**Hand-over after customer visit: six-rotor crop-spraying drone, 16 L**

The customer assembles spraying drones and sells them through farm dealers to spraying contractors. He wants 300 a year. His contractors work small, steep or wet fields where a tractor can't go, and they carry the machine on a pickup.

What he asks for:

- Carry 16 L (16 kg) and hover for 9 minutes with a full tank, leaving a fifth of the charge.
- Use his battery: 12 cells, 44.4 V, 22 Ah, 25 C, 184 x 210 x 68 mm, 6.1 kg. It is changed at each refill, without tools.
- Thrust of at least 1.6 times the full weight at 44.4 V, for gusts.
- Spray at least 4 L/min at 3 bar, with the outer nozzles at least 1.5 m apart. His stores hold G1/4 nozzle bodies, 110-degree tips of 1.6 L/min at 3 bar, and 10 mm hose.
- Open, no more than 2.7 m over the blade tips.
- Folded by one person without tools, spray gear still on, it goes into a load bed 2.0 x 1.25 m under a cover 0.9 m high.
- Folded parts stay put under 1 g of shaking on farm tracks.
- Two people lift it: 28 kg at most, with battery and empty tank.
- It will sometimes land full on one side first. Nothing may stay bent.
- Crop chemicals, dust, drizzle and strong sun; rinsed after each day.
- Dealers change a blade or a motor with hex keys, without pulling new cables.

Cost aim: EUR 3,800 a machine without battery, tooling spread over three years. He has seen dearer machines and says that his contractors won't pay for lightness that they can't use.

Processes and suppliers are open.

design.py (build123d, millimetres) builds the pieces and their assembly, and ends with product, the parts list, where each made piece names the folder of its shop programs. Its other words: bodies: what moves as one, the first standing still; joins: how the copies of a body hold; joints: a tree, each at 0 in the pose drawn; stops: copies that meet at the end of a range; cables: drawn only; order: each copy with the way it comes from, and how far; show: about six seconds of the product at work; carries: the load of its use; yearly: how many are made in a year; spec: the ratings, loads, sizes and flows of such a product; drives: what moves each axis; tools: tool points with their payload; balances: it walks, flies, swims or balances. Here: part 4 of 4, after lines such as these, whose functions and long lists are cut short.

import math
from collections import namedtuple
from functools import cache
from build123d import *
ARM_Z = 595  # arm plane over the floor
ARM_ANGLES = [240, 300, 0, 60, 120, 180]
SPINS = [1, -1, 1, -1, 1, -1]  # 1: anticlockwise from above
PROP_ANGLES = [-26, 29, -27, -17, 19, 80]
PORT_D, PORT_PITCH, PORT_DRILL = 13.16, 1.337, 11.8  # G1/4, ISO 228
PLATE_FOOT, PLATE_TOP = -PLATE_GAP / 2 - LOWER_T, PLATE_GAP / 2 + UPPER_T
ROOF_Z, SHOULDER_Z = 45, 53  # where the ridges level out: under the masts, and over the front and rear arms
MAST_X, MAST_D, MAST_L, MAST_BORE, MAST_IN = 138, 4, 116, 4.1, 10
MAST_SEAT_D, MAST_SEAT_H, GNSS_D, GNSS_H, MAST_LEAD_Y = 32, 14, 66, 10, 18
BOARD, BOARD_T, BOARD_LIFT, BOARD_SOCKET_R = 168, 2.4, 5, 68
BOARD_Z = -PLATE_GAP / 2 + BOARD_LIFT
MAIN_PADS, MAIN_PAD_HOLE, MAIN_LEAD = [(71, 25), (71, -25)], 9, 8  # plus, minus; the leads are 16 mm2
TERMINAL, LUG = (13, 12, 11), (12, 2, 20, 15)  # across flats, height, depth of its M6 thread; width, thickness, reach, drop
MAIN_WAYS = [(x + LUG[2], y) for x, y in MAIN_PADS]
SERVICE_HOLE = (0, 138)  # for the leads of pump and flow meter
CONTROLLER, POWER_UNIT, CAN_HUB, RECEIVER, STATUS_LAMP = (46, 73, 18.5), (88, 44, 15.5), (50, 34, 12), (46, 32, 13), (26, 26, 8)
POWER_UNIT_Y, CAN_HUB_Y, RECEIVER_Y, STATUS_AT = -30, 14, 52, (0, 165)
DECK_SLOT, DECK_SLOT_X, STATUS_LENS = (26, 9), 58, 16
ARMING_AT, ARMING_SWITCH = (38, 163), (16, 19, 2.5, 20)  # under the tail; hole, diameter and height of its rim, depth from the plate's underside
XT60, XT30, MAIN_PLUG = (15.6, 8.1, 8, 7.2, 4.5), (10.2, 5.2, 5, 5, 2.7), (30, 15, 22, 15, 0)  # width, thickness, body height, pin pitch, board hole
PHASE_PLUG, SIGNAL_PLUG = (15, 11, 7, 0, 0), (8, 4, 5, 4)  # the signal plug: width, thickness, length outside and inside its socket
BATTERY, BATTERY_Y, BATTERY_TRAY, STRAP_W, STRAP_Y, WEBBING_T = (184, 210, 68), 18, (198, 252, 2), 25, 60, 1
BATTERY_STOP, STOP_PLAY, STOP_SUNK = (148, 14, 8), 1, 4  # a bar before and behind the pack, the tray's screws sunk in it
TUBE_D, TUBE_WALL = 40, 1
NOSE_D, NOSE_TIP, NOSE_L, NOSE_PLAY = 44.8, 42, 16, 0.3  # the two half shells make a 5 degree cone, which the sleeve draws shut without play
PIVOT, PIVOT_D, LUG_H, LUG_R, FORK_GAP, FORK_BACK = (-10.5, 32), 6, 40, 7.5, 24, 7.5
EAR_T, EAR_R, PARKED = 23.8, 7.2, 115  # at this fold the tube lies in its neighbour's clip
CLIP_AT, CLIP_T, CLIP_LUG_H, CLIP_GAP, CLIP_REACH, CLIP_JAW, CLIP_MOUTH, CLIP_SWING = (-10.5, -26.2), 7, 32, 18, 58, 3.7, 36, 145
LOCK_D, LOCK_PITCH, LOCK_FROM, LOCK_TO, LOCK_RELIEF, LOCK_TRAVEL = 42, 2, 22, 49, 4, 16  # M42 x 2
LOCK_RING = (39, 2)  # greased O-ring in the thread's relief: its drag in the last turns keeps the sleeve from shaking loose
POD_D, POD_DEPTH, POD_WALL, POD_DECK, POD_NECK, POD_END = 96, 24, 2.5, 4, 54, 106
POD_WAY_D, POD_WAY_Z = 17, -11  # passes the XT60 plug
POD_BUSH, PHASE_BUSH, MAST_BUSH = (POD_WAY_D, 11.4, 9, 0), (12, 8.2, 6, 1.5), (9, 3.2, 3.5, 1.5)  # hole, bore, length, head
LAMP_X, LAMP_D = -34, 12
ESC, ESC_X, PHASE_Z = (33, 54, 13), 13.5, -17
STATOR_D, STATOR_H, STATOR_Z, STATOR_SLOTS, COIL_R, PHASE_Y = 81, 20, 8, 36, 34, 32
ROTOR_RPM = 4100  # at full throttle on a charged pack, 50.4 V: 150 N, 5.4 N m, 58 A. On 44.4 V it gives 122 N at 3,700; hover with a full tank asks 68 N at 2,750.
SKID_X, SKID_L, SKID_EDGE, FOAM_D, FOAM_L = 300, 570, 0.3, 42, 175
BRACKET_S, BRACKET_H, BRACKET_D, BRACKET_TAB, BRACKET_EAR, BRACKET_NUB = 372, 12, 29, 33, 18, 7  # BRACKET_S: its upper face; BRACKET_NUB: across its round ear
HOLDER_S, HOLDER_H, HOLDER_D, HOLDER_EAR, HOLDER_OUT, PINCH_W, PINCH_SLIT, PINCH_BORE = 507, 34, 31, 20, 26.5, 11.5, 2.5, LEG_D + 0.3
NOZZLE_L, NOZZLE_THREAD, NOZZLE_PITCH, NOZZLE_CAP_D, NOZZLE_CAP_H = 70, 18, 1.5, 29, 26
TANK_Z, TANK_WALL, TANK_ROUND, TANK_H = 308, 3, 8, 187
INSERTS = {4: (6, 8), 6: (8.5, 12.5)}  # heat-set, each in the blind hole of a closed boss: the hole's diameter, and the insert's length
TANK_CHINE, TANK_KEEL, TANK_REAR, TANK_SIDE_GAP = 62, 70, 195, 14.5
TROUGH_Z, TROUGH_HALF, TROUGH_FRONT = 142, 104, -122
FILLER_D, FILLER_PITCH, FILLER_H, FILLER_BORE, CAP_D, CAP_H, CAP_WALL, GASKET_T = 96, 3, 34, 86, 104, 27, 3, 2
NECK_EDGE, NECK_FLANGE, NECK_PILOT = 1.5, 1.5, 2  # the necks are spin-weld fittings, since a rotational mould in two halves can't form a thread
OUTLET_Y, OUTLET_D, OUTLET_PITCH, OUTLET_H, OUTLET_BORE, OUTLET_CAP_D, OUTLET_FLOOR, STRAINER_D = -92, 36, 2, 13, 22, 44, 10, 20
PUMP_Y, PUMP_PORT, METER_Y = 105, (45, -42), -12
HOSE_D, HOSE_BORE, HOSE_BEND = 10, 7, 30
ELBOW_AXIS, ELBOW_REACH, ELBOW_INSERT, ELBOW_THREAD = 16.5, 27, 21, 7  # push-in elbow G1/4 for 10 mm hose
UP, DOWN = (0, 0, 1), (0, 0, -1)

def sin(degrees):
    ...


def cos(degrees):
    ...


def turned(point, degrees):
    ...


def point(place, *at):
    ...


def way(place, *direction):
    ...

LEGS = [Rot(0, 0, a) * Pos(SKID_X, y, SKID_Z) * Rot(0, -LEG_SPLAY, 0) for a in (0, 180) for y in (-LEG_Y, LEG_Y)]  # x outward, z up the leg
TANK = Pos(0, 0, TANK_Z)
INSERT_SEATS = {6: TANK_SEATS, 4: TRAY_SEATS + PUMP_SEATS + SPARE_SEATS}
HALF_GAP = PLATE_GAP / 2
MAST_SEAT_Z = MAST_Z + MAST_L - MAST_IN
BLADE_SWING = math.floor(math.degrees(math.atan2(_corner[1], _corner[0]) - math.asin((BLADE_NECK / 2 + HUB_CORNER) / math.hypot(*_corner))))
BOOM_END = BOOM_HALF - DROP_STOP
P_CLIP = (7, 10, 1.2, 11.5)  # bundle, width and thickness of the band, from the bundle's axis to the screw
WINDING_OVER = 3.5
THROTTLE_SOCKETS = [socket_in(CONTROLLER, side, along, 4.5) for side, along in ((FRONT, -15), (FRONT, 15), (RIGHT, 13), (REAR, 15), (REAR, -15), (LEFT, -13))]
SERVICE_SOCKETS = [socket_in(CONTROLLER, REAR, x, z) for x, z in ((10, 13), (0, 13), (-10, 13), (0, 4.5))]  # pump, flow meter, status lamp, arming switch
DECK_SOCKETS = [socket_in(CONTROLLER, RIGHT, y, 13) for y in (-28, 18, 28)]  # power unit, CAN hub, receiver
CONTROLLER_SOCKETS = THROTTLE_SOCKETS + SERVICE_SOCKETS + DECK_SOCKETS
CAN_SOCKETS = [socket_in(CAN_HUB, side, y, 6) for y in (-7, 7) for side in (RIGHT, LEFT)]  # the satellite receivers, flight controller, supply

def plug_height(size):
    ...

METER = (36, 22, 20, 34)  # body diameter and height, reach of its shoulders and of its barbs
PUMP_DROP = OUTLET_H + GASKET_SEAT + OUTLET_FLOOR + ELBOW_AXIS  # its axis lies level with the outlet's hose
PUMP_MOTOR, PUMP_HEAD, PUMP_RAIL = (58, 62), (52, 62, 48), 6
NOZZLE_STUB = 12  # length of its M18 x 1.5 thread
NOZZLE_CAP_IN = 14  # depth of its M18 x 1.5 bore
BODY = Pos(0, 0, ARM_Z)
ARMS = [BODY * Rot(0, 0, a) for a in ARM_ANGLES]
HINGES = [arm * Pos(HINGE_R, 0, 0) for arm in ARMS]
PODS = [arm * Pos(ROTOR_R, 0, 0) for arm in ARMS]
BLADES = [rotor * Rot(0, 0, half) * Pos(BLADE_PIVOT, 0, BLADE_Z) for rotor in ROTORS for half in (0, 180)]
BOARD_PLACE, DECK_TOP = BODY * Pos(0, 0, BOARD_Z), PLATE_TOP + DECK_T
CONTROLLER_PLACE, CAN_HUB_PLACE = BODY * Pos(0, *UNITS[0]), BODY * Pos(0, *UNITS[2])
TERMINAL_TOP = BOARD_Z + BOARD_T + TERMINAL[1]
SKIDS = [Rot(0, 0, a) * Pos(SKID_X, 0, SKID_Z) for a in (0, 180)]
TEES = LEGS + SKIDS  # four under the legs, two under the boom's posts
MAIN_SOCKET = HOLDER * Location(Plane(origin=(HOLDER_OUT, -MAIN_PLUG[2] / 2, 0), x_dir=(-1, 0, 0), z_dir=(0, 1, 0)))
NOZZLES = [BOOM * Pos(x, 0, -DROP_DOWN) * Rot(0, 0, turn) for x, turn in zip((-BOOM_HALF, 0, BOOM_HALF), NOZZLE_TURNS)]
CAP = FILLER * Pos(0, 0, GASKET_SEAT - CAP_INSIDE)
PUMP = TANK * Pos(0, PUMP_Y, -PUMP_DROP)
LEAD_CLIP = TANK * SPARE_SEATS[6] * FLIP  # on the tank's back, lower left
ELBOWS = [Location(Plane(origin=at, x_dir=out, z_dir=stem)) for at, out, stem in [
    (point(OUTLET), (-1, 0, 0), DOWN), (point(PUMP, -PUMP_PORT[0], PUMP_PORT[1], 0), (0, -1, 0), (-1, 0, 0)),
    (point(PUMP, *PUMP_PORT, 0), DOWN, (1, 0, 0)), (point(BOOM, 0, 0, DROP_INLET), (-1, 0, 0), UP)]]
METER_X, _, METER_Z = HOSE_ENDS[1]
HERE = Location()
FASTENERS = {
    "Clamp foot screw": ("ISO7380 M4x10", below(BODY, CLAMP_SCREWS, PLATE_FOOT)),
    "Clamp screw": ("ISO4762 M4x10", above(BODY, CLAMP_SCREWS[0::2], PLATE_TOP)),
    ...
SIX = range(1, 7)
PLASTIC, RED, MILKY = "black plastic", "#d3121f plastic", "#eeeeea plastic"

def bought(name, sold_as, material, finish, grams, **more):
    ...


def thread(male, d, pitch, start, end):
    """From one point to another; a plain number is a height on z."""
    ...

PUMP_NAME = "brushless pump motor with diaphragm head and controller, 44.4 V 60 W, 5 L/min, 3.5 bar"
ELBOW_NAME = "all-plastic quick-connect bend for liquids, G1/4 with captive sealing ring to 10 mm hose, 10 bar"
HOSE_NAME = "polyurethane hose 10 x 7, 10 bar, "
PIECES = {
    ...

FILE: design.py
    **bought("Battery strap", "hook-and-loop battery strap 25 x 600", "fabric", "black fabric", 14, flexible=True),
    **bought("Filler neck", "moulded spin-weld filler neck for polyethylene tanks, thread 96 x 3", "HDPE", MILKY, 48, threads=[thread(True, FILLER_D, FILLER_PITCH, NECK_FLANGE, FILLER_H)]),
    **bought("Outlet neck", "moulded spin-weld outlet for polyethylene tanks, thread M36 x 2", "HDPE", MILKY, 8.5, threads=[thread(True, OUTLET_D, OUTLET_PITCH, NECK_FLANGE, OUTLET_H)]),
    **bought("Tank insert", "knurled heat-set insert M6 x 12.5 for an 8.5 mm hole, stainless", "stainless steel 304", "stainless steel", 3.5, threads=[thread(False, 6, 1, 0, INSERTS[6][1])]),
    **bought("Small insert", "knurled heat-set insert M4 x 8 for a 6 mm hole, stainless", "stainless steel 304", "stainless steel", 1.3, threads=[thread(False, 4, 0.7, 0, INSERTS[4][1])]),
    "Pivot washer": {"bought": "ISO7089 M5", "material": "stainless steel 304", "finish": "stainless steel"},
    "Pump washer": {"bought": "ISO7089 M4", "material": "stainless steel 304", "finish": "stainless steel"},
    "Tank washer": {"bought": "ISO7089 M6"}, "Lock ring": {"bought": "ORING %gx%g" % LOCK_RING, "material": "rubber EPDM", "finish": "black rubber"},
    **bought("Wave washer", "wave spring washer 3.2 x 7, strip 0.15, free height 1.4, 20 N at 0.6", "stainless steel 301", "stainless steel", 0.05, flexible=True),
    **bought("Blade wave washer", "wave spring washer 12.2 x 20, strip 0.3, free height 1.25, 70 N at 0.8", "stainless steel 301", "stainless steel", 0.5, flexible=True),
    **bought("Bearing wave washer", "wave spring washer 12.2 x 15.6, strip 0.2, free height 1.7, 25 N at 1", "stainless steel 301", "stainless steel", 0.1, flexible=True),
    **bought("Vent", "snap-in two-way tank breather with umbrella and duckbill valve and sealed head, 12 mm, opens inward at 5 mbar, 10 L/min at 15 mbar, and outward at 25 mbar", "PP", PLASTIC, 2),
    **bought("Tank strainer", "cup strainer 20 x 40, 50 mesh", "PP", "grey plastic", 3), **bought("Nozzle strainer", "nozzle strainer, 50 mesh", "PP", "blue plastic", 1),
    **bought("Pump", PUMP_NAME, "PA6-GF30", PLASTIC, 290, threads=[thread(False, PORT_D, PORT_PITCH, (s * PUMP_PORT[0], PUMP_PORT[1], 0), (s * (PUMP_PORT[0] - 9), PUMP_PORT[1], 0)) for s in (1, -1)]),
    **bought("Pump rotor", PUMP_NAME, "steel", "steel", 110),
    **bought("Flow meter", "turbine flow meter 0.3 to 6 L/min, 5 V 0.1 W, 7 mm barbs", "acetal (POM)", PLASTIC, 25),
    **bought("Elbow", ELBOW_NAME, "PBT", PLASTIC, 23, threads=[thread(True, PORT_D, PORT_PITCH, 0, -ELBOW_THREAD)]),
    **bought("Suction hose", HOSE_NAME + "100 long", "TPU", "clear", 5, flexible=True, tube=HOSE_D), **bought("Meter hose", HOSE_NAME + "50 long", "TPU", "clear", 2.5, flexible=True, tube=HOSE_D),
    **bought("Pressure hose", HOSE_NAME + "290 long", "TPU", "clear", 14, flexible=True, tube=HOSE_D),
    **bought("Nozzle body", "nozzle body G1/4 with captive sealing ring and diaphragm anti-drip valve, 10 bar", "PP", PLASTIC, 36,
             threads=[thread(True, PORT_D, PORT_PITCH, 0, ELBOW_THREAD), thread(True, NOZZLE_THREAD, NOZZLE_PITCH, NOZZLE_STUB + 1 - NOZZLE_L, -NOZZLE_L)]),
    **bought("Nozzle cap", "moulded nozzle cap M18 x 1.5 for standard spray tips, green", "PP", "#0e9a57 plastic", 8, threads=[thread(False, NOZZLE_THREAD, NOZZLE_PITCH, 0, -NOZZLE_CAP_IN)]),
    **bought("Spray tip", "flat-fan spray tip 110-04, 1.6 L/min at 3 bar", "acetal (POM)", "#0e9a57 plastic", 2),
    **{name: {"bought": standard, "finish": "stainless steel", "material": "stainless steel 304"} for name, (standard, _) in FASTENERS.items()},
}


def copies(name, k=1, each=1):
    """The k-th set of so many copies."""
    return [f"{name}-{(k - 1) * each + n}" for n in range(1, each + 1)]


def of(k, *kinds):
    """The k-th copy of each kind, or the k-th set of a kind given as (name, how many)."""
    return [copy for kind in kinds for copy in (copies(kind, k) if isinstance(kind, str) else copies(kind[0], k, kind[1]))]


def blade(k, half):
    return copies("Blade CCW" if SPINS[k - 1] > 0 else "Blade CW", (k + 1) // 2, 2)[half]


BODIES = {"frame": ["Lower plate-1"], "pump rotor": ["Pump rotor-1"], "filler cap": ["Filler cap-1", "Filler gasket-1"]}
for k in SIX:
    BODIES[f"arm {k}"] = of(k, "Hinge knuckle", "Lock ring", "Outer arm", "Tube seal", "Pod bush", "Phase bush", "Pod base", "Pod dowel", "Pod clamp", "Pod cover", "Motor controller", "Phase plug", "Navigation lamp",
                            "Stator carrier", "Motor stator", "Bearing spacer", ("Bearing outer ring", 2), ("Tube screw", 2), ("Saddle screw", 4), ("Carrier screw", 4), ("Pod cover screw", 4))
    BODIES[f"sleeve {k}"], BODIES[f"clip {k}"] = of(k, "Lock sleeve"), of(k, "Parking clip")
    BODIES[f"rotor {k}"] = of(k, "Bell", "Magnet ring", "Motor shaft", "Circlip", "Bearing wave washer", "Hub", "Hub strap", ("Bearing inner ring", 2), ("Hub screw", 4), ("Strap screw", 2),
                              ("Blade bolt", 2), ("Blade sleeve", 2), ("Blade washer", 4), ("Blade wave washer", 2))
    BODIES[f"blade {k}a"], BODIES[f"blade {k}b"] = [blade(k, 0)], [blade(k, 1)]


def joined(how, k, first, *others):
    return [[a, b, how] for a in of(k, first) for b in of(k, *others)]


def joined_to(how, name, count, host):
    return [[copy, host, how] for copy in copies(name, 1, count)]


TAPED = ["Flight controller-1", "Power unit-1", "CAN hub-1", "Receiver-1"]
SIGNAL_PLUGS = copies("Signal plug", 1, len(CONTROLLER_SOCKETS + CAN_SOCKETS))
CONTROLLER_PLUGS, CAN_PLUGS = SIGNAL_PLUGS[:len(CONTROLLER_SOCKETS)], SIGNAL_PLUGS[len(CONTROLLER_SOCKETS):]
JOINS = [
    *[j for k in SIX for j in (
        *joined("clamp", k, "Inner arm", ("Arm clamp", 2)), *joined("press", k, "Inner arm", "Root collar"), *joined("clamp", k, "Outer arm", "Pod base", "Pod clamp"),
        *joined("press", k, "Outer arm", "Tube seal"), *joined("press", k, "Pod base", "Pod bush", "Phase bush"), *joined("glue", k, "Pod cover", "Motor controller", "Navigation lamp"),
        *joined("glue", k, "Inner arm", "Hinge root"), *joined("glue", k, "Outer arm", "Hinge knuckle"), *joined("press", k, "Pod dowel", "Pod base"), *joined("press", k, "Phase plug", "Motor controller"),
        *joined("glue", k, "Stator carrier", "Motor stator", ("Bearing outer ring", 2)), *joined("press", k, "Motor shaft", "Bell"),
        *joined("glue", k, "Bell", "Magnet ring"), *joined("snap", k, "Circlip", "Motor shaft"), *joined("press", k, "Motor plug", "Motor socket"))],
    *joined_to("solder", "Motor socket", 6, "Distribution board-1"), *joined_to("solder", "Small socket", 2, "Distribution board-1"), *joined_to("solder", "Main terminal", 2, "Distribution board-1"),
    *[j for k in (1, 2) for j in (*joined("press", k, "Small plug", "Small socket"), *joined("glue", k, "Mast rod", "Mast foot", "Mast seat"), *joined("glue", k, "Mast seat", "Satellite receiver"),
                                  *joined("press", k, "Skid", ("Skid sleeve", 2)), [f"Boom cap-{k}", "Boom-1", "clamp"], [f"End drop-{k}", "Boom-1", "glue"])],
    *[[f"Foam tape-{n}", other, "glue"] for n, unit in enumerate(TAPED, 1) for other in (unit, "Deck-1" if n > 1 else "Controller tray-1")],
    *joined_to("press", "Mast bush", 2, "Canopy-1"), ["Status lamp-1", "Lower plate-1", "glue"], ["Arming switch-1", "Lower plate-1", "snap"],
    *joined_to("glue", "Cover post", 6, "Canopy-1"),  # methacrylate adhesive, in a jig that has the lower plate's holes
    *[[grommet, "Lower plate-1", "snap"] for grommet in of(1, ("Lead grommet", 2), "Service grommet")],
    *[[plug, "Flight controller-1", "press"] for plug in CONTROLLER_PLUGS], *[[plug, "CAN hub-1", "press"] for plug in CAN_PLUGS],
    *[j for k in range(1, 5) for j in joined("clamp", k, "Leg", "Tank bracket", ("Tee half", 2))],
    *[[f"Boom post-{k}", half, "clamp"] for k in (1, 2) for half in copies("Tee half", 4 + k, 2)],
    ["Plug holder-1", "Leg-2", "clamp"], ["Main plug-1", "Main socket-1", "press"],
    *[[insert, "Tank-1", "press"] for insert in of(1, ("Tank insert", 4), ("Small insert", 16))],  # pushed in hot, after moulding
    ["Vent-1", "Tank-1", "snap"], ["Filler neck-1", "Tank-1", "weld"], ["Outlet neck-1", "Tank-1", "weld"],
    *joined_to("glue", "Grip strip", 2, "Battery tray-1"), *joined_to("tie", "Battery strap", 2, "Battery-1"),
    ["Suction hose-1", "Elbow-1", "press"], ["Suction hose-1", "Flow meter-1", "press"], ["Meter hose-1", "Flow meter-1", "press"], ["Meter hose-1", "Elbow-2", "press"],
    ["Pressure hose-1", "Elbow-3", "press"], ["Pressure hose-1", "Elbow-4", "press"], ["Centre drop-1", "Boom-1", "glue"],
]

UNLOCKED = 360 * LOCK_TRAVEL / LOCK_PITCH
# With the clip stowed, an arm folds on until its tube meets the nose of the next hinge
NEXT_NOSE = Vector(point(HINGES[0].inverse() * HINGES[1], NOSE_L, -NOSE_TIP / 2, 0)) - Vector(*PIVOT)
FOLD = math.floor(10 * math.degrees(math.atan2(NEXT_NOSE.Y, NEXT_NOSE.X) + math.asin((PIVOT[1] - TUBE_D / 2) / NEXT_NOSE.length))) / 10


def parked(k):
    """The hub across its arm, and both blades laid back along it."""
    return {f"rotor {k}": (ARM_ANGLES[k - 1] + 90 - PROP_ANGLES[k - 1]) % 360, f"blade {k}a": 90, f"blade {k}b": -90}


def before_folding(k):
    """An arm folds across its neighbour, so the arms ahead of it have to lead the way."""
    ahead = [(k + n - 1) % 6 + 1 for n in range(4)]
    pose = {name: value for n in ahead for name, value in parked(n).items()}
    pose |= {f"lock {n}": UNLOCKED for n in ahead[:3]}
    return pose | {f"fold {ahead[2]}": 70, f"fold {ahead[1]}": 100}


def hinge(name, on, moves, at, **more):
    return {"name": name, "type": "hinge", "on": on, "moves": moves, "at": at, "axis": UP, **more}


JOINTS, STOPS = [], []
for k, place in zip(SIX, HINGES):
    JOINTS += [
        hinge(f"fold {k}", "frame", f"arm {k}", point(place, *PIVOT, 0), range=[0, FOLD], after=before_folding(k)),
        {"name": f"lock {k}", "type": "screw", "on": f"arm {k}", "moves": f"sleeve {k}", "at": point(place), "axis": way(place, 1, 0, 0), "pitch": LOCK_PITCH, "range": [0, UNLOCKED],
         "holds_by": of(k, "Lock ring", "Lock sleeve")},
        hinge(f"clip {k}", "frame", f"clip {k}", point(place, *CLIP_AT, 0), range=[0, CLIP_SWING], holds_by=of(k, "Wave washer", "Parking clip")),
        hinge(f"rotor {k}", f"arm {k}", f"rotor {k}", point(PODS[k - 1])),
        *[hinge(f"blade {k}{side}", f"rotor {k}", f"blade {k}{side}", point(BLADES[2 * k - 2 + half]), range=[-BLADE_SWING, BLADE_SWING],
                holds_by=[f"Blade washer-{4 * k - 2 + 2 * half}", blade(k, half)]) for half, side in enumerate("ab")]]
    STOPS += [{"joint": f"fold {k}", "at": FOLD, "between": [f"Outer arm-{k}", f"Hinge root-{k % 6 + 1}"]}, {"joint": f"lock {k}", "at": 0, "between": of(k, "Lock sleeve", "Hinge root")},
              {"joint": f"lock {k}", "at": UNLOCKED, "between": [f"Lock sleeve-{k}", f"Tube screw-{2 * k}"]}, {"joint": f"clip {k}", "at": CLIP_SWING, "between": of(k, "Parking clip", "Hinge root")}]
JOINTS += [{**hinge("pump", "frame", "pump rotor", point(PUMP)), "axis": (0, 1, 0)},
           {"name": "filler", "type": "screw", "on": "frame", "moves": "filler cap", "at": point(CAP), "axis": UP, "pitch": FILLER_PITCH, "range": [0, 360 * 8], "comes_out": True}]


# ---- Cables
# Rail 44.4 V: battery, 22 Ah, 110 A in hover and 350 A for seconds, through the anti-spark plug (the only isolator) and 16 mm2 leads, lugged to the distribution board's M6 terminals.
# The pack has its own protection board, no fuse lies in the motors' supply, where it would drop the drone.
#   Rotors 1 to 6: XT60 socket, 12 AWG pair through the arm to the pod's 80 A controller (18 A in hover, 58 A peak), three-pole plug and a loop of phase leads to the stator; no brake or encoder.
#   Pump: 5 A fuse, XT30 socket, pair through the service grommet to its own controller, 1.4 A.  Power unit: 5 A fuse, XT30 socket, pair through the deck.
# Rail 5 V: power unit, 5 A, to the flight controller, which feeds the receiver, the status lamp and the flow meter, and to the CAN hub, which feeds both satellite receivers.
#   Each navigation lamp is fed by its pod's controller. Throttle leads run from the flight controller to the six controllers and the pump.
# Each grey or black signal lead is a multi-core cable with its return, fast in its unit at one end and plugged in at the other; only the one from flight controller to CAN hub is plugged in at both.
# There is no stop button: a stick command, taken by the receiver, cuts all throttles. They then stay blocked, as they are at power-up, until 10 s after the arming switch is pressed; in flight it has no effect.
PX, NX, PY, NY = (1, 0, 0), (-1, 0, 0), (0, 1, 0), (0, -1, 0)
PLUS, MINUS, SIGNAL = "red rubber", "black rubber", "dark grey rubber"


def run(place, *stops, body="frame"):
    """Points on a cable's way, each (x, y, z, direction) in the place's own axes."""
    return [[body, point(place, x, y, z), way(place, *Vector(heading).normalized())] for x, y, z, heading in stops]


def cable(d, finish, *runs):
    return {"d": d, "finish": finish, "through": [stop for part in runs for stop in part]}


def slack(start, end, y, z, swing):
    """Waves in a tube: the two tubes store 60 mm, and the full fold draws out about 30."""
    count = round((end - start) / 45)
    return [(start + (end - start) * n / count, y, z + swing * (-1) ** n, PX) for n in range(count + 1)]


def from_plug(unit, socket, sense=1):
    """The back of a signal plug, where its lead leaves (1) or arrives (-1)."""
    return run(unit * socket, (0, 0, SIGNAL_PLUG[2], (0, 0, sense)))


def phase_loop(across, up):
    """Down through the deck, and round in a loop to the plug: the cover can hang 40 mm under the pod while it is plugged in."""
    bend, heading, back = 13, 197.5, ESC_FACE - plug_height(PHASE_PLUG)
    at = lambda forward, z: point(Pos(0, PHASE_Y) * Rot(0, 0, heading), forward, -across, z)
    round_it = [(back + (bend + across) * sin(a), bend - (bend + across) * cos(a), PHASE_Z + up, (cos(a), sin(a), 0)) for a in (heading, 250, 305, 360)]
    return [(*at(up, STATOR_Z - WINDING_OVER), DOWN), (*at(up, PHASE_Z + bend), DOWN), (*at(bend, PHASE_Z + up), round_it[0][3]), *round_it]


PLUG_TOP, SMALL_PLUG_TOP = [BOARD_Z + BOARD_T + size[2] + plug_height(size) for size in (XT60, XT30)]
ESC_FACE = ESC_X - ESC[0] / 2
CABLES = []
for k, arm, pod, socket, beside in zip(SIX, ARMS, PODS, THROTTLE_SOCKETS, (13, -13, 13, 13, -13, 13)):
    body = f"arm {k}"
    for side, finish in ((1, PLUS), (-1, MINUS)):
        y = side * XT60[3] / 2
        CABLES.append(cable(4.5, finish, run(arm, (BOARD_SOCKET_R, y, PLUG_TOP, UP), (BOARD_SOCKET_R + 15, y, PLUG_TOP + 15, PX), *slack(135, 270, y, -3, 9)),
                            run(arm, *slack(440, 710, y, -3, 11), body=body),
                            run(pod, *[(x, side * 2.6, POD_WAY_Z - 1.5, PX) for x in (-POD_NECK - 10, -45)], (ESC_FACE - 6, side * 2.6 - 16, -15, PX), (ESC_FACE, side * 2.6 - 16, -15, PX), body=body)))
    CABLES.append(cable(3, SIGNAL, from_plug(CONTROLLER_PLACE, socket), run(arm, (85, beside, 1, PX), *slack(135, 270, 0, 3, 9)), run(arm, *slack(440, 710, 0, 3, 11), body=body),
                        run(pod, *[(x, 0, POD_WAY_Z + 3.5, PX) for x in (-POD_NECK - 10, -45)], (-20, 9, -9.5, (1, 0.4, -0.2)), (ESC_FACE, 13, -14, PX), body=body)))
    CABLES += [cable(3.5, MINUS, run(pod, *phase_loop(*turned((2.1, 0), a)), body=body)) for a in (90, 210, 330)]
    CABLES += [cable(1, finish, run(pod, (LAMP_X + x, y, 1.5 - POD_DEPTH, (x, y, 0)), (ESC_FACE - 14, y + 6, 1.5 - POD_DEPTH, PX), (ESC_FACE, y + 6, 1.5 - POD_DEPTH, PX), body=body))
               for (x, y), finish in ((turned((LAMP_D / 2 + 1.3, 0), 30), PLUS), (turned((LAMP_D / 2 + 1.3, 0), 50), MINUS))]

MAIN_BEND, LEAD_DROP = 3 * MAIN_LEAD + 2, 43  # the leads hang straight to so far under the arm plane
for (x, y), side, finish in zip(MAIN_WAYS, (1, -1), (PLUS, MINUS)):
    pole, under = MAIN_SOCKET * Pos(0, side * MAIN_PLUG[3] / 2, 0), -LEAD_DROP - 1
    px, py, pz = point(pole)
    CABLES.append(cable(MAIN_LEAD, finish, run(BODY, (x, y, TERMINAL_TOP - LUG[3], DOWN), (x, y, under, DOWN), (x + MAIN_BEND, y, under - MAIN_BEND, PX)),
                        run(HERE, (px - MAIN_BEND, y, pz, PX), (px, y + MAIN_BEND, pz, PY), (px, py, pz, PY))))
    px, py, pz = point(pole, 0, 0, MAIN_PLUG[2] + plug_height(MAIN_PLUG))
    x, rear = 55 - 8 * side, BATTERY_Y + BATTERY[1] / 2
    CABLES.append(cable(MAIN_LEAD, finish, run(HERE, (x, rear, 508, PY), (x + 40, rear + 45 + 7 * side, 510, PX), (px - 45, rear + 45 + 7 * side, pz, PX), (px, rear, pz, NY), (px, py, pz, NY))))

PUMP_BACK, TANK_BACK, BUNDLE = PUMP_Y + PUMP_MOTOR[1], TANK_REAR + 4, 1.3  # four leads lie two by two


def down_the_back(dx, dy):
    """From inside the body, through the service grommet, round the battery's way out, and through the clip on the tank's back."""
    x, y = SERVICE_HOLE[0] + dx, SERVICE_HOLE[1] + dy
    level, wide = ARM_Z - LEAD_DROP - 17 + dy, -BATTERY[0] / 2 - 20 + dx
    return (run(BODY, (x, y - 22, 14, PY), (x, y, -10, DOWN), (x, y, -LEAD_DROP - 4, DOWN))
            + run(HERE, (x - 12, y + 14, level, (-0.6, 0.8, 0)), (wide + 20, TANK_BACK - 6 + dy, level + dx, NX), (wide, TANK_BACK + dy, level - 20, DOWN), (wide, TANK_BACK + dy, TANK_Z + TROUGH_Z + 5, DOWN))
            + run(LEAD_CLIP, *[(dx - P_CLIP[3], along, P_CLIP[0] / 2 + P_CLIP[2] + dy, PY) for along in (-P_CLIP[1], P_CLIP[1])]))


def to_the_pump(x, z):
    return run(HERE, (x, TANK_BACK - 6, TANK_Z - 5, DOWN), (x, PUMP_BACK, TANK_Z - PUMP_DROP + z, NY))


for side, finish in ((1, PLUS), (-1, MINUS)):
    x = side * XT30[3] / 2
    CABLES.append(cable(2.5, finish, run(BODY, (-x, BOARD_SOCKET_R, SMALL_PLUG_TOP, UP), (-x, BOARD_SOCKET_R + 18, 14, PY)), down_the_back(-side * BUNDLE, -BUNDLE), to_the_pump(-x, 8)))
    CABLES.append(cable(2.5, finish, run(BODY, (x, -BOARD_SOCKET_R, SMALL_PLUG_TOP, UP), (x, -BOARD_SOCKET_R, DECK_TOP - 1, UP), (x, -BOARD_SOCKET_R + 10, DECK_TOP + 9, PY), (x, POWER_UNIT_Y - POWER_UNIT[1] / 2, DECK_TOP + 9, PY))))
CABLES += [
    cable(2.5, SIGNAL, from_plug(CONTROLLER_PLACE, SERVICE_SOCKETS[0]), run(BODY, (9, 85, 14, PY)), down_the_back(BUNDLE, BUNDLE), to_the_pump(7, 0)),  # pump throttle
    cable(2.5, SIGNAL, from_plug(CONTROLLER_PLACE, SERVICE_SOCKETS[1]), run(BODY, (-9, 85, 14, PY)), down_the_back(-BUNDLE, BUNDLE),  # flow meter
          run(HERE, (-60, TANK_BACK - 8, TANK_Z + 15, DOWN), (-62, 165, TANK_Z - 14, NY), (METER_X, METER_Y + 30, TANK_Z - 12, NY), (METER_X, METER_Y + 10, METER_Z + METER[1] / 2, DOWN))),
    cable(2.5, SIGNAL, from_plug(CONTROLLER_PLACE, SERVICE_SOCKETS[2]),  # status lamp
          run(BODY, (-14, 85, 14, PY), (-20, SERVICE_HOLE[1] - 15, -4, (-0.2, 1, -0.7)), (-26, STATUS_AT[1] - 13, STATUS_LAMP[2] / 2 - HALF_GAP, PY),
              (-STATUS_LAMP[0] / 2, STATUS_AT[1], STATUS_LAMP[2] / 2 - HALF_GAP, PX))),
    cable(2.5, SIGNAL, from_plug(CONTROLLER_PLACE, SERVICE_SOCKETS[3]),  # arming switch
          run(BODY, (9, 66, 2, (0.2, 1, 0)), (18, 110, 4, (0.3, 1, 0)), (30, 148, 6, (0.5, 0.85, 0)), (*ARMING_AT, PLATE_FOOT + ARMING_SWITCH[3], DOWN))),
    *[cable(3, SIGNAL, from_plug(CONTROLLER_PLACE, socket), run(BODY, turn, (DECK_SLOT_X, y, 22, UP), (DECK_SLOT_X, y, HALF_GAP, UP), (DECK_SLOT_X - 11, y, DECK_TOP + 7, NX), (end, y, DECK_TOP + 7, NX)))
      for socket, turn, y, end in zip(DECK_SOCKETS, ((45, POWER_UNIT_Y, 10, PX), (45, CAN_HUB_Y + 7, 10, PX), (49, 35, 10, (1, 1, 0))), (POWER_UNIT_Y, CAN_HUB_Y + 7, RECEIVER_Y - 8),
                                        (POWER_UNIT[0] / 2, CAN_HUB[0] / 2 + SIGNAL_PLUG[2], RECEIVER[0] / 2))],
    cable(3, SIGNAL, run(BODY, (-POWER_UNIT[0] / 2, POWER_UNIT_Y + 10, DECK_TOP + 8, NX), (-POWER_UNIT[0] / 2 - 12, POWER_UNIT_Y + 22, DECK_TOP + 8, PY),  # the CAN hub's supply
                         (-POWER_UNIT[0] / 2 - 12, CAN_HUB_Y - 5, DECK_TOP + 7, PY), (-POWER_UNIT[0] / 2, CAN_HUB_Y + 7, DECK_TOP + 7, PX)), from_plug(CAN_HUB_PLACE, CAN_SOCKETS[3], -1)),
]
for s, socket in zip((1, -1), CAN_SOCKETS):  # satellite receivers: a loop under the dome lets the canopy be lifted and their plugs pulled
    inward, outward, y = (-s, 0, 0), (s, 0, 0), CAN_HUB_Y - 7
    CABLES.append(cable(3, MINUS, run(BODY, (s * MAST_X, 21, ROOF_Z + MAST_SEAT_Z + MAST_SEAT_H, DOWN), (s * MAST_X, 4, 130, DOWN), (s * MAST_X, 4, 95, DOWN), (s * MAST_X, MAST_LEAD_Y, 52, DOWN),
                                      (s * MAST_X, MAST_LEAD_Y, ROOF_Z - MAST_BUSH[2], DOWN), (s * (MAST_X - 10), MAST_LEAD_Y, 31.5, inward), (s * 95, 14, 38, inward), (s * 70, -15, 52, NY),
                                      (s * 42, -42, 62, inward), (s * 15, -15, 64, PY), (s * 38, y, DECK_TOP + 29, outward), (s * 49, y, DECK_TOP + 18, DOWN), (s * 38, y, DECK_TOP + 7, inward)),
                        from_plug(CAN_HUB_PLACE, socket, -1)))


# ---- Order of assembly
def put(names, direction=UP, travel=60, **more):
    return {"put": [names] if isinstance(names, str) else names, "from": direction, "travel": travel, **more}


def every(name, count):
    return copies(name, 1, count)


def group(name, first, *steps):
    return {"group": name, "steps": [{"put": [first]}, *steps]}


def fasten(name, k=1, each=None):
    """Drives the screws or nuts of that name, or their k-th set, those that point the same way in one step."""
    standard, seats = FASTENERS[name]
    ways = {}
    for copy in copies(name, k, each or len(seats)):
        ways.setdefault(tuple(round(v, 6) for v in way(seats[int(copy.rpartition("-")[2]) - 1], *UP)), []).append(copy)
    length = int(standard.partition("x")[2] or 6)
    return [put(names, direction, length + 3) for direction, names in ways.items()]


def arm_steps(k):
    out, side = way(ARMS[k - 1], *PX), way(ARMS[k - 1], *NY)
    back = tuple(-v for v in out)
    bearings = [[outer, inner] for outer, inner in zip(copies("Bearing outer ring", k, 2), copies("Bearing inner ring", k, 2))]
    return [
        group(f"bell {k}", f"Bell-{k}", put(f"Motor shaft-{k}"), put(f"Magnet ring-{k}", DOWN)),
        group(f"motor {k}", f"Stator carrier-{k}", put(bearings[1], DOWN), put(f"Bearing spacer-{k}", DOWN), put(bearings[0], DOWN), put(f"Motor stator-{k}"),
              put(f"Bearing wave washer-{k}"), put(f"@bell {k}"), put(f"Circlip-{k}", DOWN, 10)),
        group(f"pod cover {k}", f"Pod cover-{k}", put(f"Motor controller-{k}"), put(f"Navigation lamp-{k}"), put(f"Phase plug-{k}", back, 8)),
        group(f"pod {k}", f"Pod base-{k}", put(f"Pod dowel-{k}", DOWN, 10), put(f"Phase bush-{k}", UP, 10), put(f"@motor {k}"), *fasten("Carrier screw", k, 4),
              put(f"@pod cover {k}", DOWN), *fasten("Pod cover screw", k, 4), put(f"Pod bush-{k}", back, 15)),
        group(f"whole arm {k}", f"Hinge root-{k}", put(f"Inner arm-{k}", back), *fasten("Root screw", k, 4), put(f"Root collar-{k}", back, 110), *fasten("Arm stop screw", k, 1),
              put(f"Hinge knuckle-{k}", out), put(f"Pivot bolt-{k}"), put(f"Pivot washer-{k}", DOWN, 15), *fasten("Pivot nut", k, 1), put(f"Lock ring-{k}", out, 90), put(f"Lock sleeve-{k}", out, 110),
              put(f"Outer arm-{k}", out), *fasten("Tube screw", k, 2), put(f"Tube seal-{k}", out, 15), put(f"@pod {k}", DOWN, 90), put(f"Pod clamp-{k}"), *fasten("Saddle screw", k, 4),
              put(f"Parking clip-{k}", side, 30), put(f"Wave washer-{k}", side, 15), *fasten("Clip screw", k, 1)),
        put(f"@whole arm {k}", out, 110)]


def up_the_legs(name, travel):
    return [put(f"{name}-{k}", way(leg, *DOWN), travel) for k, leg in enumerate(LEGS, 1)]


def tee_steps(k):
    return [*[put(half, way(TEES[k - 1], *side), 25) for half, side in zip(copies("Tee half", k, 2), (PX, NX))],
            *fasten("Skid bolt", k, 1), *fasten("Skid nut", k, 1), *fasten("Tee bolt", k, 2), *fasten("Tee nut", k, 2)]


def plug_in(plugs, sockets):
    return [put(plug, way(socket, *UP), 6) for plug, socket in zip(plugs, sockets)]


def screw_in_elbow(k):
    return put(f"Elbow-{k}", way(ELBOWS[k - 1], *UP), 15)


ORDER = [
    {"put": ["Lower plate-1"]}, put(of(1, ("Lead grommet", 2), "Service grommet"), UP, 20), put("Status lamp-1"), put("Arming switch-1", DOWN, 30), put(every("Arm clamp", 12)), *fasten("Clamp foot screw"),
    put(every("Pillar", 4)), *fasten("Pillar screw"),
    group("board", "Distribution board-1", put(every("Motor socket", 6) + every("Small socket", 2) + every("Main terminal", 2), UP, 20)),
    put(every("Board spacer", 4)), put("@board"), put(every("Tray standoff", 4)), *fasten("Board screw"),
    put("Controller tray-1"), *fasten("Tray screw"), put("Foam tape-1"), put("Flight controller-1"),
    *up_the_legs("Leg socket", 40), *fasten("Leg socket screw"),
    *[step for k in SIX for step in arm_steps(k)], put(every("Motor plug", 6) + every("Small plug", 2)),
    put(every("Main lug", 2)), *fasten("Terminal screw"), *plug_in(CONTROLLER_PLUGS, CONTROLLER_SOCKETS),
    put("Upper plate-1"), *fasten("Locating screw"), *fasten("Clamp screw"), *fasten("Pinch screw"),
    put("Deck-1"), *fasten("Deck screw"), put(every("Foam tape", 4)[1:]), put(TAPED[1:]), *plug_in(CAN_PLUGS, CAN_SOCKETS),
    *up_the_legs("Leg", 50), *fasten("Leg bolt"), *fasten("Leg nut"),
    put("Plug holder-1", way(LEGS[1], *DOWN), HOLDER_S + 20), *fasten("Holder screw"), *fasten("Holder nut"), put("Main socket-1", NY, 45), *fasten("Main socket screw"), *fasten("Main socket nut"),
    group("outlet", "Outlet cap-1", put("Tank strainer-1"), put("Outlet gasket-1")),
    group("wet side", "Tank-1", *[put(f"{name}-{k}", way(seat, *DOWN), 20) for name, d in (("Tank insert", 6), ("Small insert", 4)) for k, seat in enumerate(INSERT_SEATS[d], 1)],
          put("Filler neck-1", UP, 10), put("Outlet neck-1", DOWN, 10), put("Vent-1", UP, 15),
          put("Battery tray-1"), put(every("Battery stop", 2)), *fasten("Battery tray screw"), put(every("Grip strip", 2)), put("Lead clip-1", way(LEAD_CLIP, *UP), 20), *fasten("Lead clip screw"),
          put("@outlet", DOWN), put(["Pump-1", "Pump rotor-1"], DOWN), put(every("Pump washer", 4), DOWN, 20), *fasten("Pump screw"), *map(screw_in_elbow, (1, 2, 3)),
          put("Meter hose-1", NY, 30), put("Flow meter-1", NY, 25), {"put": ["Suction hose-1"], "in_place": "threaded"}),
    put("@wet side", DOWN, 520), *up_the_legs("Tank bracket", BRACKET_S + 10), *up_the_legs("Tank washer", 20), *fasten("Tank bolt"), *fasten("Bracket screw"),
    *[group(f"skid {k}", f"Skid-{k}", *[put(sleeve, way(SKIDS[k - 1], *end), FOAM_L + 10) for sleeve, end in zip(copies("Skid sleeve", k, 2), (NY, PY))],
            put(f"Boom post-{k}", UP, 30), *tee_steps(4 + k), put(f"Boom seat-{k}", UP, 30), *fasten("Boom seat screw", k, 1)) for k in (1, 2)],
    put("@skid 1", DOWN, 180), put("@skid 2", DOWN, 180), *[step for k in range(1, 5) for step in tee_steps(k)],
    group("spray bar", "Boom-1", put("Centre drop-1", PX, BOOM_END + 20)), {"put": ["@spray bar"], "path": [[0, 0, 30], [BOOM_END + SKID_X + 60, 0, 0]]},
    put(every("Boom cap", 2), UP, 25), *fasten("Boom screw"), put("End drop-1", NX, 25), put("End drop-2", PX, 25), screw_in_elbow(4), {"put": ["Pressure hose-1"], "in_place": "threaded"},
    put(every("Nozzle body", 3), DOWN, 15), put(every("Nozzle strainer", 3), DOWN, 30), put(every("Spray tip", 3), DOWN, 15), put(every("Nozzle cap", 3), DOWN, 35),
    group("lid", "Filler cap-1", put("Filler gasket-1", DOWN, 30)), put("@lid", UP, 27),
    *[group(f"mast {k}", f"Mast foot-{k}", *map(put, of(k, "Mast rod", "Mast seat", "Satellite receiver"))) for k in (1, 2)],
    group("hood", "Canopy-1", put(every("Cover post", 6), DOWN, 35), put("@mast 1"), put("@mast 2"), *fasten("Mast screw"), put(every("Mast bush", 2), UP, 10)), put("@hood", UP, 90), *fasten("Post screw"),
    {"put": ["Battery-1"], "path": [[0, 0, BATTERY_STOP[2]], [0, 320, 0]]}, {"put": every("Battery strap", 2), "in_place": "threaded"}, put("Main plug-1", PY),
    put(every("Hub", 6)), *fasten("Hub screw"), put(every("Blade sleeve", 12)), put(every("Blade washer", 24)[0::2]), put(every("Blade CCW", 6) + every("Blade CW", 6)), put(every("Blade washer", 24)[1::2]),
    put(every("Blade wave washer", 12)), put(every("Hub strap", 6)), *fasten("Strap screw"), *fasten("Blade bolt"),
]


def spinning(turns):
    return {**{f"rotor {k}": SPINS[k - 1] * 360 * turns for k in SIX}}


SHOW = [
    {"move": spinning(1), "seconds": 1},
    {"light": True, "move": {**spinning(8), "pump": 360 * 8}, "seconds": 2.5, "steady": True},
    {"move": {**{f"rotor {k}": SPINS[k - 1] * 360 * 9 + parked(k)[f"rotor {k}"] for k in SIX}, **{f"lock {k}": UNLOCKED for k in SIX}}, "seconds": 1},
    {"move": {name: value for k in SIX for name, value in parked(k).items() if name.startswith("blade")}, "seconds": 0.7},
    {"move": {f"fold {k}": PARKED for k in SIX}, "seconds": 1.5},
]

product = {
    "name": "Six-rotor spraying drone, 16 L",
    "yearly": 300,
    "pieces": PIECES,
    "bodies": BODIES,
    "joins": JOINS,
    "joints": JOINTS,
    "stops": STOPS,
    "drives": [*[{"joint": f"rotor {k}", "by": of(k, "Motor stator", "Magnet ring"), "rated": 3.5, "peak": 5.5, "speed": ROTOR_RPM * 6} for k in SIX],
               {"joint": "pump", "by": ["Pump-1", "Pump rotor-1"], "rated": 0.15, "peak": 0.3, "speed": 3500 * 6}],
    "tools": [{"on": "Tank-1", "at": point(TANK, 0, 0, TANK_H / 2), "payload_kg": 16}],
    "balances": True,
    "cables": CABLES,
    "order": ORDER,
    "show": SHOW,
    "carries": [{"on": ["Tank-1"], "newtons": 160}],
    "spec": {
        "grams": 22500,
        "volts": 44.4, "watts": 4900, "run_hours": 0.15,
        # One rotor's peak thrust. In flight the inertia of the whole machine answers it, not a support
        "loads": [{"on": "Pod base-3", "newtons": 150, "way": UP, "at": point(PODS[2])}],
        "flows": [{"of": "water", "bar": 3.5, "in": point(ELBOWS[0], 0, 0, 2), "out": point(nozzle, 0, 0, -NOZZLE_L - 6), "bore": 3} for nozzle in NOZZLES],
    },
}
